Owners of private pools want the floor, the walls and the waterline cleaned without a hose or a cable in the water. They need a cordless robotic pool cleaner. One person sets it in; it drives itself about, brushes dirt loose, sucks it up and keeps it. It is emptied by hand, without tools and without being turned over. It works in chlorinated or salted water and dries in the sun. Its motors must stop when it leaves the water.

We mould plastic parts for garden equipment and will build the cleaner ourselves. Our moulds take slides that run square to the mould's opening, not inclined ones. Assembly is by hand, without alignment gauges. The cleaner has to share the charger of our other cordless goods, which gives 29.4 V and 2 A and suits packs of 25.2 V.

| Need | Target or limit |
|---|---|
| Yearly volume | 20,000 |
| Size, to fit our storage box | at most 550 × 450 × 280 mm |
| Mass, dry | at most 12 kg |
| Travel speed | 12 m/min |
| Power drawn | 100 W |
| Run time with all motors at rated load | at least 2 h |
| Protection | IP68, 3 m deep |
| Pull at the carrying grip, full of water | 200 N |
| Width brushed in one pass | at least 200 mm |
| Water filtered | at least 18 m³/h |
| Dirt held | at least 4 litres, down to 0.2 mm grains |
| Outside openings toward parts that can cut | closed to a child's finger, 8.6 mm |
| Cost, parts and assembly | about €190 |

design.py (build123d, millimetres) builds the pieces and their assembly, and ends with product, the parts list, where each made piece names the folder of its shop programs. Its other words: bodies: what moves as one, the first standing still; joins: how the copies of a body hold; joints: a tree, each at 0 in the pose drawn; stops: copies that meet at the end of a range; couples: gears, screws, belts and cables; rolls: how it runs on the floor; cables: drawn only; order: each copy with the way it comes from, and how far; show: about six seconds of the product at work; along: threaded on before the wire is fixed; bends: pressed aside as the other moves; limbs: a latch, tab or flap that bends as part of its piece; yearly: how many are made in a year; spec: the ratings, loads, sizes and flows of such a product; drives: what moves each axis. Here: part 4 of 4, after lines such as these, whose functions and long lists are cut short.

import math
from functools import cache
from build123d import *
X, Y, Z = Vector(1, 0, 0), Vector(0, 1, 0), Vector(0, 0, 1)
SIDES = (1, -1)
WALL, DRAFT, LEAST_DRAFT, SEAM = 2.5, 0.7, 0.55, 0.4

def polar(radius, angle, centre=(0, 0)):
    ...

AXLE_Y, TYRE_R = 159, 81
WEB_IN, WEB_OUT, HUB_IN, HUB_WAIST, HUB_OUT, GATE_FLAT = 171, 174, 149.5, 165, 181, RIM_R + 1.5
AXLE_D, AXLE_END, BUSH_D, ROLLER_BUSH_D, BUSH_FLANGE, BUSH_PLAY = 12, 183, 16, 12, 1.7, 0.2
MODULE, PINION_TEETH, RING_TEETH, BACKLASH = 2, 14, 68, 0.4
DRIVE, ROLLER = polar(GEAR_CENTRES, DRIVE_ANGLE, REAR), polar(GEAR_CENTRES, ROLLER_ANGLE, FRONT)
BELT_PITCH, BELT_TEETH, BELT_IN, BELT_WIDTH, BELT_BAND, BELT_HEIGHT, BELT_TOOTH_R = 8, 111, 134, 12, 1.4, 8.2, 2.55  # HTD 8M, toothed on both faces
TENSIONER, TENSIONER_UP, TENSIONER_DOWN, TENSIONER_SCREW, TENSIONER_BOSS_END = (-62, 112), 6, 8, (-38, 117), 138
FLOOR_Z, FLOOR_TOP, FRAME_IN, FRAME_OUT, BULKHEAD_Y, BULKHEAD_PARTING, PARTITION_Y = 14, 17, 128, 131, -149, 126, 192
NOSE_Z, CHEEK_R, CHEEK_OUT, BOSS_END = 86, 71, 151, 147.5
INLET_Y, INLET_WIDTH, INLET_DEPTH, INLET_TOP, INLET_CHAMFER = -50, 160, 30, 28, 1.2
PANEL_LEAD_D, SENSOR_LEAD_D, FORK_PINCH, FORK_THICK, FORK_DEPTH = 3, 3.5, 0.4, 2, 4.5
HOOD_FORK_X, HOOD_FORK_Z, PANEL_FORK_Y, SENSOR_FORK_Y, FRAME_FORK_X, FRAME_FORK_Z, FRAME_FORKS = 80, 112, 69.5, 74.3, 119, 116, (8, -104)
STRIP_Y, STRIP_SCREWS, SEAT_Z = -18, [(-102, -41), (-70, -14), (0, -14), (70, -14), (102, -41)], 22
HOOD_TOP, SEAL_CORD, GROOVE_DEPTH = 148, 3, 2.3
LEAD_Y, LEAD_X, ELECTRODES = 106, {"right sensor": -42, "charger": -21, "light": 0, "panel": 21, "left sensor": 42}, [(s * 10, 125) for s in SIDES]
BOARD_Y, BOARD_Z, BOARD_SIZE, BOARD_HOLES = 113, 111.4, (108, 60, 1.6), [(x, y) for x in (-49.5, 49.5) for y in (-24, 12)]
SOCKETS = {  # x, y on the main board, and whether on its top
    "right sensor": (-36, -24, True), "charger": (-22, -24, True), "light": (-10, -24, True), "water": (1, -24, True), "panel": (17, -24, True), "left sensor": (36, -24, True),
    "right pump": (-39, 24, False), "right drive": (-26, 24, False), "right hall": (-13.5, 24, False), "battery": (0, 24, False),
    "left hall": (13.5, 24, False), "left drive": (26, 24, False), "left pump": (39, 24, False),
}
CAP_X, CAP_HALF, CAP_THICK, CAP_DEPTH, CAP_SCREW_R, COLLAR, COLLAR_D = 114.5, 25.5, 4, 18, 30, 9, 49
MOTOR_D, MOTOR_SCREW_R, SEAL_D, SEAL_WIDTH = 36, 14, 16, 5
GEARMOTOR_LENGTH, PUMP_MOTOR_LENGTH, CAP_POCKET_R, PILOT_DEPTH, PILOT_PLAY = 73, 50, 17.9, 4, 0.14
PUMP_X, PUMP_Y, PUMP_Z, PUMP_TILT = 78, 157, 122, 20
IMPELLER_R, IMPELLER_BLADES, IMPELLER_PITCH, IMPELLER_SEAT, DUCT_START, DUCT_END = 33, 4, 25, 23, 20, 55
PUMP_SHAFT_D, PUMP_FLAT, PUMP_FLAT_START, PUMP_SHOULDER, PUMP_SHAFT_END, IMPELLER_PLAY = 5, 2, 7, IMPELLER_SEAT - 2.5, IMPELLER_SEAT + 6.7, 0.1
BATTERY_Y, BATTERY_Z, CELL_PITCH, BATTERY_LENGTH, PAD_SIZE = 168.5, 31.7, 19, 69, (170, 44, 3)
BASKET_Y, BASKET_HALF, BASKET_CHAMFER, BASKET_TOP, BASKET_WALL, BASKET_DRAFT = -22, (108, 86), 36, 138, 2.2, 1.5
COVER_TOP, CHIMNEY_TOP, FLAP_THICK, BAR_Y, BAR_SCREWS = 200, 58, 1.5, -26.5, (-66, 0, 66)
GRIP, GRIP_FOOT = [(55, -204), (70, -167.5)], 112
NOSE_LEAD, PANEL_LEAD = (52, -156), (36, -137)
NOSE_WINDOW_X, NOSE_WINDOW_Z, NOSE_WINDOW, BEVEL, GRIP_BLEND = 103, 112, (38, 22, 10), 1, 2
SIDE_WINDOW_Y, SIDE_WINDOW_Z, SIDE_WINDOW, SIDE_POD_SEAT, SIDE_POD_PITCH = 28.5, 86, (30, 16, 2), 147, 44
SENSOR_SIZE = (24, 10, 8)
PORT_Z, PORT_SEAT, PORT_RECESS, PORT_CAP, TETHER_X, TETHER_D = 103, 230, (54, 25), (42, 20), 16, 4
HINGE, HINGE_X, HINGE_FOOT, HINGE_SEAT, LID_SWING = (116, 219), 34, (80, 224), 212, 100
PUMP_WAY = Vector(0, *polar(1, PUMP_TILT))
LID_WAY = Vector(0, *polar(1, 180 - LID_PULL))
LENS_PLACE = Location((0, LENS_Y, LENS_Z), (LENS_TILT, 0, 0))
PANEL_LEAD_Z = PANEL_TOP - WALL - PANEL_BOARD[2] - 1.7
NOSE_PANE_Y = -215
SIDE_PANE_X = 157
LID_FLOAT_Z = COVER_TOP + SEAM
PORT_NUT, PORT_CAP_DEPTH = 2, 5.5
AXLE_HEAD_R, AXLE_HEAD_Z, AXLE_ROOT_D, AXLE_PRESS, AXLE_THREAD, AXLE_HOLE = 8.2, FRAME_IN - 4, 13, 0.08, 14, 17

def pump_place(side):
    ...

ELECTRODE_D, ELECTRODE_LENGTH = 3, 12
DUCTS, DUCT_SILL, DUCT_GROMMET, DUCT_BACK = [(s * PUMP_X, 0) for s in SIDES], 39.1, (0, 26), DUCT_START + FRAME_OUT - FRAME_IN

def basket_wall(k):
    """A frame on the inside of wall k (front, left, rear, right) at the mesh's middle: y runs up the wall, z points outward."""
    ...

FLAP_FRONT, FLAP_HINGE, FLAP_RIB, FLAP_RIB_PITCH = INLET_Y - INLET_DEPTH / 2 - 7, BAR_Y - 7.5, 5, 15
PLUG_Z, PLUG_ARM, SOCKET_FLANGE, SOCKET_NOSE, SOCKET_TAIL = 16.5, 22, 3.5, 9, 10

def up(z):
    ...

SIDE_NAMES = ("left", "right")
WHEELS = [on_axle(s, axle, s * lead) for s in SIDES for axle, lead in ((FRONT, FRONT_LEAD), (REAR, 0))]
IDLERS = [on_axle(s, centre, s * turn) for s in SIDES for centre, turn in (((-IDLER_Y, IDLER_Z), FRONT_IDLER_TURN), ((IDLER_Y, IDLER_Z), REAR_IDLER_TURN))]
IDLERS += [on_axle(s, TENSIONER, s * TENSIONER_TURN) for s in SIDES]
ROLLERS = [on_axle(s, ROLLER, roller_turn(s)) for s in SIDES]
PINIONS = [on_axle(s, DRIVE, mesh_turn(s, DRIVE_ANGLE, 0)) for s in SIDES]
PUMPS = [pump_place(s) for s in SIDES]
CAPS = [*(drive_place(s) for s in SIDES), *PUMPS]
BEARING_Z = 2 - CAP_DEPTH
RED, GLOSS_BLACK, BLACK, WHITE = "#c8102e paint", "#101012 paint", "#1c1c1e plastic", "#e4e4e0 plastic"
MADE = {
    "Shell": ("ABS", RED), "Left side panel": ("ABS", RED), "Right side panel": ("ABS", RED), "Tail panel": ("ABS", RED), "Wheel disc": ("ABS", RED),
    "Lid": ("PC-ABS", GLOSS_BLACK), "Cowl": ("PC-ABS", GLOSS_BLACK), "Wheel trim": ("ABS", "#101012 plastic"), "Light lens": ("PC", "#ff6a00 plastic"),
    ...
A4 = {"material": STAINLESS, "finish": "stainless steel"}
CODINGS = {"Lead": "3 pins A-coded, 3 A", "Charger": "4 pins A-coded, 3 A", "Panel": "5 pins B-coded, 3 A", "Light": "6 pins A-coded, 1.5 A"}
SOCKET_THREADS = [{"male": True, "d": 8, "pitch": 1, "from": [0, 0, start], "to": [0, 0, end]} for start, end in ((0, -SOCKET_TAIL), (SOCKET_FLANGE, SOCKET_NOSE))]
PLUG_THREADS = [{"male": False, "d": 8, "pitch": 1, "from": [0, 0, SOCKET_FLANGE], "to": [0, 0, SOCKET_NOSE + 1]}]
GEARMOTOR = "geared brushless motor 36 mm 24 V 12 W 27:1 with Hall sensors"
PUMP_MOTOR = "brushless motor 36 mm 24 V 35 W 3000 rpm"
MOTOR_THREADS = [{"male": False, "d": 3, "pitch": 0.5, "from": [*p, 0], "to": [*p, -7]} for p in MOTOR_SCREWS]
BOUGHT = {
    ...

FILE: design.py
    **{f"{use} socket": {"bought": f"sealed M8 panel socket IP68, {coding}, with its O-ring", **A4, "grams": 9, "threads": SOCKET_THREADS} for use, coding in CODINGS.items()},
    **{f"{use} plug": {"bought": f"moulded M8 angle plug IP68, {coding}", "finish": BLACK, "grams": 7, "threads": PLUG_THREADS} for use, coding in CODINGS.items()},
    "Socket nut": {"bought": "ISO4035 M8x1", **A4},
    "Port nut": {"bought": "panel nut M12 x 1, 15 across flats, 2 thick", **A4, "grams": 1.3, "threads": [{"male": False, "d": 12, "pitch": 1, "from": [0, 0, 0], "to": [0, 0, PORT_NUT]}]},
    **{f"{use} seal": {"bought": "self-adhesive closed-cell EPDM foam tape 3 x 3", "material": "foam", "finish": "black foam", "grams": grams}
       for use, grams in (("Frame", 0.4), ("Bulkhead", 0.3), ("Partition", 0.4), ("Duct", 0.8))},
    "Grommet": {"bought": "slit grommet for a 16 hole in a 3 wall, bore 3.5", "material": "rubber EPDM", "finish": "black rubber", "grams": 1.6},
    **{f"{use} O-ring": {"bought": f"ORING {size}", "material": "rubber FKM"} for use, size in (("Cap", "43x2"), ("Screw", "3x0.8"))},
    "Drive bearing outer ring": {"bought": "BEARING 688"}, "Drive bearing inner ring": {"bought": "BEARING 688"},
    "Pump bearing outer ring": {"bought": "BEARING 625"}, "Pump bearing inner ring": {"bought": "BEARING 625"},
    "Drive seal": {"bought": "radial lip seal 8 x 16 x 5 FKM", "material": "rubber FKM", "finish": "#6a3a24 rubber", "grams": 2},
    "Pump seal": {"bought": "radial lip seal 5 x 16 x 5 FKM", "material": "rubber FKM", "finish": "#6a3a24 rubber", "grams": 2},
    "Gearmotor": {"bought": GEARMOTOR, "finish": "steel", "grams": 370, "threads": MOTOR_THREADS},
    "Gearmotor shaft": {"bought": GEARMOTOR, **A4, "grams": 33},
    "Pump motor": {"bought": PUMP_MOTOR, "finish": "steel", "grams": 255, "threads": MOTOR_THREADS},
    "Pump motor shaft": {"bought": PUMP_MOTOR, **A4, "grams": 9,
                         "threads": [{"male": True, "d": 4, "pitch": 0.7, "from": [0, 0, CAP_DEPTH + PUMP_SHAFT_END], "to": [0, 0, CAP_DEPTH + PUMP_SHOULDER]}]},
    "Battery": {"bought": "lithium-ion battery pack 7S4P 25.2 V 10.4 Ah with protection board and thermistor", "finish": "#2a62b8 plastic", "grams": 1500},
    "Belt": {"bought": "double-sided timing belt 888-8M-12, corded TPU", "material": "TPU", "finish": "#262628 rubber", "grams": 70},
    "Sensor": {"bought": "potted infrared distance sensor 3.3 V IP68", "finish": BLACK, "grams": 6},
    "Lid magnet": {"bought": "neodymium block magnet 20 x 6 x 3, magnetised through its thickness, epoxy coated", "finish": "steel", "grams": 2.7},
    "Charging port": {"bought": "sealed two-pin charging socket M12 IP68 30 V 3 A", "finish": BLACK, "grams": 9,
                      "threads": [{"male": True, "d": 12, "pitch": 1, "from": [0, 0, -WALL], "to": [0, 0, 7]}]},
    "Potting": {"bought": "clear polyurethane potting resin", "material": "resin", "finish": "clear", "grams": 5},
    "Panel potting": {"bought": "clear polyurethane potting resin", "material": "resin", "finish": "clear", "grams": 30},
}


def copies(name, *numbers):
    return [f"{name}-{n}" for n in numbers]


def run(name, last, first=1):
    return copies(name, *range(first, last + 1))


def put(names, way=None, travel=30, **more):
    step = {"put": [names] if isinstance(names, str) else names, **more}
    return {**step, "from": list(way), "travel": travel} if way is not None else step


def group(name, *steps):
    return {"group": name, "steps": list(steps)}


WHEEL_NAMES = [f"{side} {end} wheel" for side in SIDE_NAMES for end in ("front", "rear")]
IDLER_NAMES = [f"{side} {end} idler" for side in SIDE_NAMES for end in ("front", "rear")] + [f"{side} tension idler" for side in SIDE_NAMES]
FRAMES, FLANKS = ["Left frame-1", "Right frame-1"], ["Left side panel-1", "Right side panel-1"]
GEAR_RATIO = RING_TEETH / PINION_TEETH
WHEEL_SPEED = math.degrees(12000 / 60 / TYRE_R)  # 12 m a minute

bodies, joints, joins, couples, drives = {"frame": ["Floor pan-1"]}, [], [], [], []


def hinge(name, members, at, axis=X, **more):
    bodies[name] = members
    joints.append({"name": name, "type": "hinge", "on": "frame", "moves": name, "at": list(at), "axis": list(axis), **more})


for n, (name, place) in enumerate(zip(WHEEL_NAMES, WHEELS), 1):
    bushes = copies("Wheel bush", 2 * n - 1, 2 * n)
    hinge(name, [f"Wheel-{n}", f"Tyre-{n}", f"Wheel disc-{n}", f"Wheel trim-{n}", *bushes], (place * up(WEB_IN)).position)
    joins += [[f"Tyre-{n}", f"Wheel-{n}", "press"], [f"Wheel disc-{n}", f"Wheel-{n}", "snap"], [f"Wheel trim-{n}", f"Wheel disc-{n}", "stake"],
              [f"Axle-{n}", FRAMES[(n - 1) // 2], "press"], *([b, f"Wheel-{n}", "press"] for b in bushes)]  # the frame's boss and the washer shut the bushes in

for n, (name, place) in enumerate(zip(IDLER_NAMES, IDLERS), 1):
    hinge(name, [f"Idler-{n}"], (place * up(BELT_IN + BELT_WIDTH / 2)).position)

for n, side in enumerate(SIDE_NAMES, 1):
    front, rear, belt_copy = f"Wheel-{2 * n - 1}", f"Wheel-{2 * n}", f"Belt-{n}"
    bodies[f"{side} rear wheel"].append(f"Wheel float-{n}")
    hinge(f"{side} pinion", [f"Drive pinion-{n}", f"Gearmotor shaft-{n}", f"Drive bearing inner ring-{n}"], (PINIONS[n - 1] * up(BOSS_END)).position)
    hinge(f"{side} roller", [f"Roller {part}-{n}" for part in ("core", "cap", "sleeve", "shaft", "pinion")], (ROLLERS[n - 1] * up(BOSS_END)).position)
    hinge(f"{side} impeller", [f"Impeller-{n}", f"Impeller nut-{n}", f"Pump motor shaft-{n}", f"Pump bearing inner ring-{n}"], (PUMPS[n - 1] * up(BEARING_Z)).position, PUMP_WAY)
    couples += [
        {"follows": f"{side} pinion", "drive": f"{side} rear wheel", "ratio": GEAR_RATIO, "between": [f"Drive pinion-{n}", rear]},
        {"follows": f"{side} front wheel", "drive": f"{side} rear wheel", "ratio": 1, "between": [front, rear], "belt": belt_copy},
        {"follows": f"{side} front idler", "drive": f"{side} rear wheel", "between": [f"Idler-{2 * n - 1}", rear], "belt": belt_copy},
        {"follows": f"{side} rear idler", "drive": f"{side} rear wheel", "between": [f"Idler-{2 * n}", rear], "belt": belt_copy},
        {"follows": f"{side} tension idler", "drive": f"{side} rear wheel", "between": [f"Idler-{4 + n}", rear], "belt": belt_copy, "crossed": True},
        {"follows": f"{side} roller", "drive": f"{side} front wheel", "ratio": GEAR_RATIO, "between": [f"Roller pinion-{n}", front]},
    ]
    drives += [
        # 0.038 N m at 3,100 rpm, through 27:1 and 68:14 at 65% in all
        {"joint": f"{side} rear wheel", "by": [f"Gearmotor-{n}", f"Gearmotor shaft-{n}"], "rated": 3.2, "peak": 5, "speed": round(WHEEL_SPEED)},
        {"joint": f"{side} impeller", "by": [f"Pump motor-{n}", f"Pump motor shaft-{n}"], "rated": 0.11, "peak": 0.2, "speed": 18000},
    ]
    joins += [
        [f"Drive pinion-{n}", f"Gearmotor shaft-{n}", "press"], *([bush, FRAMES[n - 1], "press"] for bush in copies("Roller bush", n, n + 2)),
        [f"Drive bearing inner ring-{n}", f"Gearmotor shaft-{n}", "press"], [f"Drive bearing outer ring-{n}", f"Motor cap-{n}", "press"],
        [f"Pump bearing inner ring-{n}", f"Pump motor shaft-{n}", "press"], [f"Pump bearing outer ring-{n}", f"Motor cap-{n + 2}", "press"],
        *([seal, f"Motor cap-{n}", "press"] for seal in copies("Drive seal", 2 * n - 1, 2 * n)),
        *([seal, f"Motor cap-{n + 2}", "press"] for seal in copies("Pump seal", 2 * n - 1, 2 * n)),
        [f"Roller sleeve-{n}", f"Roller core-{n}", "press"], [f"Roller cap-{n}", f"Roller core-{n}", "press"],
        [f"Roller shaft-{n}", f"Roller cap-{n}", "press"], [f"Roller pinion-{n}", f"Roller shaft-{n}", "press"],
        [f"Sensor-{n}", f"Nose pod-{n}", "glue"], [f"Sensor-{n + 2}", f"Side pod-{n}", "glue"], [f"Hinge pin-{n}", f"Hinge block-{n}", "press"],
        [f"Pump seat-{n}", "Hood-1", "glue"], [f"Electrode-{n}", "Hood-1", "glue"], [f"Drain flap-{n}", "Floor pan-1", "snap"], [f"Grommet-{n}", FRAMES[n - 1], "snap"],
        [f"Side float-{n}", FRAMES[n - 1], "glue"], [f"Fender float-{n}", FRAMES[n - 1], "glue"], [f"Wheel float-{n}", rear, "glue"], [f"Frame seal-{n}", FRAMES[n - 1], "glue"],
        [f"Wide mesh-{n}", "Basket-1", "weld"], [f"Narrow mesh-{n}", "Basket-1", "weld"],
    ]

hinge("lid", ["Lid-1", "Lid float-1", "Lid magnet-1", "Light lens-1", "Light board-1", "Potting-1", *run("Hinge arm", 2), *run("Arm screw", 8)], (0, *HINGE), -X, range=[0, LID_SWING],
      holds_by=["Lid catch-1", "Lid-1"])  # shut, by the catch; open, it leans past upright on its stop
bodies["basket"] = ["Basket-1", "Basket cover-1", *run("Wide mesh", 2), *run("Narrow mesh", 2), "Inlet flap-1", "Flap bar-1", *run("Bar screw", 3)]
joints.append({"name": "basket", "type": "slide", "on": "frame", "moves": "basket", "at": [0, BASKET_Y, SEAT_Z], "axis": [0, 0, 1], "range": [0, 150],
               "comes_out": True, "holds_by": "hand", "after": {"lid": LID_SWING}})  # at work the shut lid's float holds it down
joins += [
    ["Basket cover-1", "Basket-1", "snap"], ["Light lens-1", "Lid-1", "glue"], ["Light board-1", "Light lens-1", "glue"], ["Potting-1", "Light lens-1", "glue"],
    ["Lid float-1", "Lid-1", "glue"], ["Lid magnet-1", "Lid-1", "glue"], ["Panel board-1", "Control panel-1", "glue"], ["Panel potting-1", "Control panel-1", "glue"],
    ["Bulkhead seal-1", "Floor pan-1", "glue"], ["Partition seal-1", "Floor pan-1", "glue"], ["Duct seal-1", "Pump duct-1", "glue"], ["Grommet-3", "Pump duct-1", "snap"],
    ["Port cap-1", "Tail panel-1", "snap"], ["Port cap-1", "Charging port-1", "press"], ["Battery pad-1", "Dry box-1", "glue"], ["Battery pad-2", "Hood-1", "glue"],
]


def motor_unit(k, kind, motor):
    """The bearing is pressed onto its shaft first, over a tube anvil under the inner ring. The seals go into cap k from behind, and the motor follows them:
    its pilot pushes the outer ring home."""
    n, way = k % 2 + 1, CAPS[k].z_axis.direction
    return group(f"motor {k + 1}", put(f"Motor cap-{k + 1}"), put(f"{kind} seal-{2 * n}", -way), put(f"{kind} seal-{2 * n - 1}", -way),
                 group(f"shaft {k + 1}", put([f"{kind} bearing outer ring-{n}", f"{kind} bearing inner ring-{n}"]), put([f"{motor}-{n}", f"{motor} shaft-{n}"], -way, 80)),
                 put(f"@shaft {k + 1}", -way, 80),
                 *(put(run(name, 4 * k + 4, 4 * k + 1), way) for name in ("Screw O-ring", "Motor screw")), put(f"Cap O-ring-{k + 1}", -way, 90))


def frame_steps(n, out):
    return [group(f"frame {n}", put(FRAMES[n - 1]), put(copies("Axle", 2 * n - 1, 2 * n), -out, 70), put(copies("Roller bush", n, n + 2), out),
                  put([f"Grommet-{n}", f"Fender float-{n}", f"Side float-{n}"], out), put(f"Frame seal-{n}", Z),
                  put(f"Tensioner-{n}", -out, 40), put(f"Tensioner washer-{n}", -out)),
            put(f"@frame {n}", out, 70), put(run("Frame screw", 4 * n, 4 * n - 3), out)]


def roller_steps(n, out):
    return [group(f"roller {n}", put(f"Roller core-{n}"), put(f"Roller sleeve-{n}", -out, 130), put(f"Roller cap-{n}", out)), put(f"@roller {n}", out)]


def side_steps(n, out):
    pair = (2 * n - 1, 2 * n)
    steps = [put(f"Roller shaft-{n}", out, 70), put(f"Roller pinion-{n}", out),
             put(f"Belt-{n}", out, 70), *(put(copies(name, *pair, 4 + n), out) for name in ("Idler", "Idler washer", "Idler screw")),
             group(f"flank {n}", put(f"Side pod-{n}"), put(f"Sensor-{n + 2}", -out), put(FLANKS[n - 1], out), put(copies("Pod screw", 3 + 2 * n, 4 + 2 * n), -out)),
             put(f"@flank {n}", out, 60), put(run("Side screw", 4 * n, 4 * n - 3), out), put(f"Drive pinion-{n}", out)]
    for k, floats in zip(pair, ([], [put(f"Wheel float-{n}", out)])):
        steps += [group(f"wheel {k}", put(f"Wheel-{k}"), put(f"Wheel bush-{2 * k - 1}", -out), put(f"Wheel bush-{2 * k}", out), put(f"Tyre-{k}", out, 40), *floats),
                  put(f"@wheel {k}", out, 70), put(f"Axle washer-{k}", out), put(f"Axle screw-{k}", out),
                  group(f"disc {k}", put(f"Wheel disc-{k}"), put(f"Wheel trim-{k}", out)), put(f"@disc {k}", out)]
    return [*steps, put(f"Tensioner screw-{n}", -out)]  # the belt has been slack so far: the tensioner is pressed down with 10 N and clamped


MESHES = ["Wide mesh-1", "Narrow mesh-1", "Wide mesh-2", "Narrow mesh-2"]
LENS_UP, LENS_OUT = LENS_PLACE.z_axis.direction, -LENS_PLACE.y_axis.direction
order = [
    put("Floor pan-1"), put(run("Ballast", 2), Z, 130), put(run("Ballast screw", 4), Z), put(run("Drain flap", 2), -Z), put("Guide strip-1", -Z), put(run("Strip screw", 5), -Z),
    put(["Bulkhead seal-1", "Partition seal-1"], Z, 80),
    group("motor unit",
          put("Dry box-1"), motor_unit(0, "Drive", "Gearmotor"), put("@motor 1", X, 110), put(run("Cap screw", 4), X),
          motor_unit(1, "Drive", "Gearmotor"), put("@motor 2", -X, 110), put(run("Cap screw", 8, 5), -X),
          put("Battery pad-1", Z, 70), put("Battery-1", Z, 70), put("Box seal-1", Z),
          group("hood", put("Hood-1"), put(run("Pump seat", 2), PUMP_WAY), put(run("Electrode", 2), Z),
                put([*run("Lead socket", 2), "Charger socket-1", "Light socket-1", "Panel socket-1"], Z), put(run("Socket nut", 5), -Z, 60),
                put("Main board-1", -Z, 40), put(run("Board screw", 4), -Z), put("Battery pad-2", -Z),
                motor_unit(2, "Pump", "Pump motor"), put("@motor 3", PUMP_WAY, 90), motor_unit(3, "Pump", "Pump motor"), put("@motor 4", PUMP_WAY, 90),
                group("duct", put("Pump duct-1"), put("Duct seal-1", PUMP_WAY, 50)), put("@duct", PUMP_WAY, 50), put(run("Cap screw", 16, 9), PUMP_WAY, 60), put(run("Impeller", 2), PUMP_WAY, 60), put(run("Impeller nut", 2), PUMP_WAY)),
          put("@hood", Z, 40), put(run("Hood screw", 12), -Z)),
    put("@motor unit", Z, 170), put(run("Box screw", 4), -Z),
    *frame_steps(1, X), *frame_steps(2, -X),
    put("Grommet-3", PUMP_WAY),  # each slit grommet goes in once its lead's plug has passed the hole
    group("tail", put("Tail panel-1"), put("Charging port-1", -Y), put("Port nut-1", Y), put("Port cap-1", Y)), put("@tail", Y, 60), put(run("Tail screw", 4), Y),
    group("roller", put("Roller support-1"), *roller_steps(1, X), *roller_steps(2, -X)), put("@roller", -Z, 90), put(run("Support screw", 2), -Z),
    *side_steps(1, X), *side_steps(2, -X),
    put([*run("Lead plug", 2), "Charger plug-1", "Light plug-1", "Panel plug-1"], Z),  # those of light and panel, while the top hangs over the chassis
    group("basket", put("Basket-1"), *(put(name, path=[list(basket_wall(k).z_axis.direction * -5), [0, 0, 120]]) for k, name in enumerate(MESHES)),
          put("Inlet flap-1", Z, 90), put("Flap bar-1", Z, 90), put(run("Bar screw", 3), Z), put("Basket cover-1", Z)),
    put("@basket", Z, 170),
    group("top",
          put("Shell-1"), put("Panel gasket-1", Z), group("panel", put("Control panel-1"), put("Power key-1", -Z), put("Panel board-1", -Z), put("Panel potting-1", in_place="poured")),
          put("@panel", Z), put(run("Panel screw", 4), -Z),
          *(step for n in (1, 2) for step in (group(f"pod {n}", put(f"Nose pod-{n}"), put(f"Sensor-{n}", Y)), put(f"@pod {n}", -Z, 50))), put(run("Pod screw", 4), -Z),
          put("Lid catch-1", path=[[0, 0, -1], [0, 14, 0], [0, 0, -60]]), put(run("Catch screw", 2), -Z),
          group("dome",
                put("Cowl-1"), put(run("Hinge block", 2), -Z, 100), put(run("Block screw", 4), -Z),
                group("lid", put("Lid-1"), put("Lid magnet-1", -LID_WAY), group("light", put("Light lens-1"), put("Light board-1", LENS_UP), put("Potting-1", in_place="poured")), put("@light", -LENS_OUT, 30),
                      put(run("Hinge arm", 2), -LID_WAY, 60), put(run("Arm screw", 8), -LID_WAY), put("Lid float-1", -Z, 100)),
                put("@lid", Vector(0, *polar(1, 156)), 80), put("Hinge pin-1", -X, 20), put("Hinge pin-2", X, 20)),
          put("@dome", Z, 90), put(run("Cowl screw", 4), -Z)),
    put("@top", Z, 140), put(run("Shell screw", 4), -Z, 170),  # for the front pair the driver presses the roller's soft fins aside
]

# Rails: the pack gives 25.2 V (29.4 V full) through the main board's 7.5 A fuse; a transistor cuts the four drivers off from it.
# A step-down converter makes 5 V for the light (0.2 A) and the Hall sensors, and a regulator 3.3 V (0.4 A) for processor, panel and sensors.
# The power key has a wire of its own to a push-button controller, which stops the converter and with it the transistor, whatever the processors do.
# Off, the robot takes under 0.1 mA; the key or the charger wakes it.
# Gearmotors (0.7 A, 1.5 A peak) and pumps (1.6 A, 2.5 A peak) each have a three-phase driver and a socket under the main board; the Hall leads have their own.
# The pumps are commutated by their back-EMF: each phase has its own enable and a divider to the processor.
# The processor slows them for backing and to hold the whole at 100 W. It stops them unless the panel board reports the lid shut: a Hall switch there feels the lid's magnet.
# The panel board carries the keys and reads the nose sensors; it, the flank sensors, the light and the charging port (29.4 V, 2 A)
# each plug into a sealed, coded socket in the hood. Short leads join these sockets and the electrodes to the main board.
cables = []


def lead(d, *points, finish="black rubber"):
    """Each point is (body, x, y, z, way); the frame where no body is named."""
    through = [[p[0] if len(p) == 5 else "frame", list(p[-4:-1]), list(Vector(p[-1]).normalized())] for p in points]
    cables.append({"d": d, "finish": finish, "through": through})


def socket(name):
    x, y, top = SOCKETS[name]
    return x, BOARD_Y + y, BOARD_Z + (BOARD_SIZE[2] + 6 if top else -7), Z


def plug(name, way=-Y):
    """Where a lead leaves its plug on the hood."""
    return LEAD_X[name], LEAD_Y + way.Y * PLUG_ARM, HOOD_TOP + PLUG_Z, way


for name, x in LEAD_X.items():
    lead(3, socket(name), (x, LEAD_Y, HOOD_TOP - SOCKET_TAIL, Z))
# The leads from box to hood lie in loops, so that they are plugged with the hood held a hand's thickness above the box.
lead(4, (0, BATTERY_Y - BATTERY_LENGTH / 2, 56, -Y), (0, 103, 42, -Y), (0, 87, 58, Z), (0, 87, 73, Z), (0, 103, 89, Y), (0, 122, 89, Y), socket("battery"), finish="red rubber")
for s, side in zip(SIDES, SIDE_NAMES):
    motor_end = s * (CAP_X - CAP_DEPTH - GEARMOTOR_LENGTH)
    lead(3, (motor_end, DRIVE[0] - 6, DRIVE[1], -X * s), (s * 12, DRIVE[0] - 6, 66, Z), (s * 17, 94, 78, (s * 0.7, -1, 0)), (s * 33, 87, 78, X * s), (s * 50, 104, 78, Y),
         (s * 36, 123, 82, (-s, 1, 0.5)), socket(f"{side} drive"))
    lead(2.5, (motor_end, DRIVE[0] + 6, DRIVE[1], -X * s), (s * 11, DRIVE[0] + 6, 67, Z), (s * 14, 105, 85, (0, -1, 0.2)), (s * 26, 93, 86, X * s), (s * 38, 105, 86, Y),
         (s * 24, 122, 88, (-s, 1, 0.2)), socket(f"{side} hall"))
    lead(3, (s * (PUMP_X - MOTOR_D / 2), 99, 101, -X * s), (s * 45, 112, 92, Y), socket(f"{side} pump"))
    lead(1.2, (*ELECTRODES[s < 0], HOOD_TOP - ELECTRODE_LENGTH, -Z), (s * 10, 116, 129, -Y), (*socket("water")[:3], -Z))
    lead(SENSOR_LEAD_D, plug(f"{side} sensor"), (s * 46, 71.5, 152, -Z), (s * 54, SENSOR_FORK_Y, 130, (s * 0.5, 0, -1)),
         *((s * (HOOD_FORK_X + end * FORK_THICK), SENSOR_FORK_Y, HOOD_FORK_Z, X * s) for end in (-1, 1)), (s * 113, 50, 102, (0, -1, -0.5)),
         (s * (FRAME_IN - 2), SIDE_WINDOW_Y, SIDE_WINDOW_Z, X * s), (s * (SIDE_PANE_X - 2 - SENSOR_SIZE[2]), SIDE_WINDOW_Y, SIDE_WINDOW_Z, X * s))
    lead(3, (s * NOSE_WINDOW_X, NOSE_PANE_Y + 2 + SENSOR_SIZE[2], NOSE_WINDOW_Z, Y), (s * 98, -182, 112, (-0.4 * s, 1, 0)), (s * 68, NOSE_LEAD[1] - 1, 113, -X * s),
         (s * NOSE_LEAD[0], NOSE_LEAD[1], PANEL_LEAD_Z - 9, Z), (s * NOSE_LEAD[0], NOSE_LEAD[1] + 9, PANEL_LEAD_Z, Y))
lead(PANEL_LEAD_D, plug("panel"), (24, 71.5, 152, -Z), (34, PANEL_FORK_Y, 130, (0.5, 0, -1)), (60, PANEL_FORK_Y, HOOD_FORK_Z, X), (HOOD_FORK_X + FORK_THICK, PANEL_FORK_Y, HOOD_FORK_Z, X),
     (FRAME_FORK_X, 32, FRAME_FORK_Z, -Y), (FRAME_FORK_X, FRAME_FORKS[0] - FORK_THICK, FRAME_FORK_Z, -Y), (FRAME_FORK_X - 2, TENSIONER_SCREW[0], FRAME_FORK_Z, -Y),
     *((FRAME_FORK_X, FRAME_FORKS[1] + end * FORK_THICK, FRAME_FORK_Z, -Y) for end in (1, -1)),
     (100, -125, 116, -X), (52, -130, 113, (-1, -0.5, 0)), (*PANEL_LEAD, PANEL_LEAD_Z - 9, Z), (PANEL_LEAD[0], PANEL_LEAD[1] - 9, PANEL_LEAD_Z, -Y))
lead(3.5, plug("charger", Y), (-18, 146, 152, (0, 0.5, -1)), (-7, 158, 116, (0.3, 0.4, -1)), *((*(pump_place(0) * Pos(*DUCT_GROMMET, z)).position, PUMP_WAY) for z in (DUCT_START - 4, DUCT_BACK + 2)),
     (0, PORT_SEAT - 16, PORT_Z, Y))
lead(3, plug("light"), (0, 73, 174, Z), (8, 92, 186, Y), (14, 116, 198, Z), (6, 98, 208, -Y),  # this loop pays out as the lid opens
     ("lid", 0, 66, LID_FLOAT_Z + 2.2, -Y), ("lid", 0, -94, LID_FLOAT_Z + 2.2, -Y), ("lid", 0, -116, 182, (0, -0.6, -1)))

product = {
    "name": "Cordless robotic pool cleaner",
    "yearly": 20000,
    "pieces": {
        **{name: {"folder": name.lower().replace(" ", "_"), "material": material, "finish": finish} for name, (material, finish) in MADE.items()},
        **BOUGHT,
    },
    "bodies": bodies,
    "joins": joins,
    "joints": joints,
    "stops": [{"joint": "lid", "at": 0, "between": ["Lid-1", "Shell-1"]}, {"joint": "lid", "at": LID_SWING, "between": ["Hinge arm-1", "Cowl-1"]},
              {"joint": "basket", "at": 0, "between": ["Basket-1", "Floor pan-1"]}],
    "couples": couples,
    "drives": drives,
    "rolls": {"along": [0, -1, 0], "wheels": [[name, f"Tyre-{n}"] for n, name in enumerate(WHEEL_NAMES, 1)]},
    "limbs": [{"name": "inlet flap", "of": "Inlet flap-1", "box": [[-90, FLAP_FRONT - 1, -1], [90, FLAP_HINGE, 8]], "at": [0, FLAP_HINGE, CHIMNEY_TOP + FLAP_THICK / 2], "axis": [-1, 0, 0], "range": [0, 70]}],
    "bends": [["Lid catch-1", "Lid-1"]],  # the drain flaps bend too, when it is lifted out
    "cables": cables,
    "order": order,
    "show": [
        {"light": True, "seconds": 0.4},
        {"move": {"roll": 400, "left impeller": -2880, "right impeller": -2880, "inlet flap": 70}, "seconds": 2.6, "steady": True},
        {"move": {"inlet flap": 0}, "seconds": 0.3},
        {"move": {"lid": LID_SWING}, "seconds": 1},
        {"move": {"basket": 140}, "seconds": 1},
        {"move": {"basket": 0}, "seconds": 0.8},
        {"move": {"lid": 0}, "seconds": 0.8},
    ],
    "spec": {"size": [392, 482, 249], "grams": 10500, "volts": 25.2, "watts": 100, "ip": 68,
             "flows": [{"of": "water", "bar": 0.03, "in": [0, INLET_Y, 13], "out": [PUMP_X, 204, 150], "open": {"inlet flap": 70}}],
             "loads": [{"on": "Shell-1", "newtons": 200, "way": [0, -1, 0], "at": [0, GRIP[0][1], 124]}]},  # lifted out by the grip, full of water
}
product["pieces"]["Roller pinion"]["folder"] = product["pieces"]["Drive pinion"]["folder"]
product["pieces"]["Wheel trim"]["set"] = True
product["pieces"]["Lid catch"]["flexible"] = True
product["pieces"]["Axle"]["threads"] = [{"male": False, "d": 6, "pitch": 1, "from": [0, 0, AXLE_END], "to": [0, 0, AXLE_END - AXLE_THREAD]}]
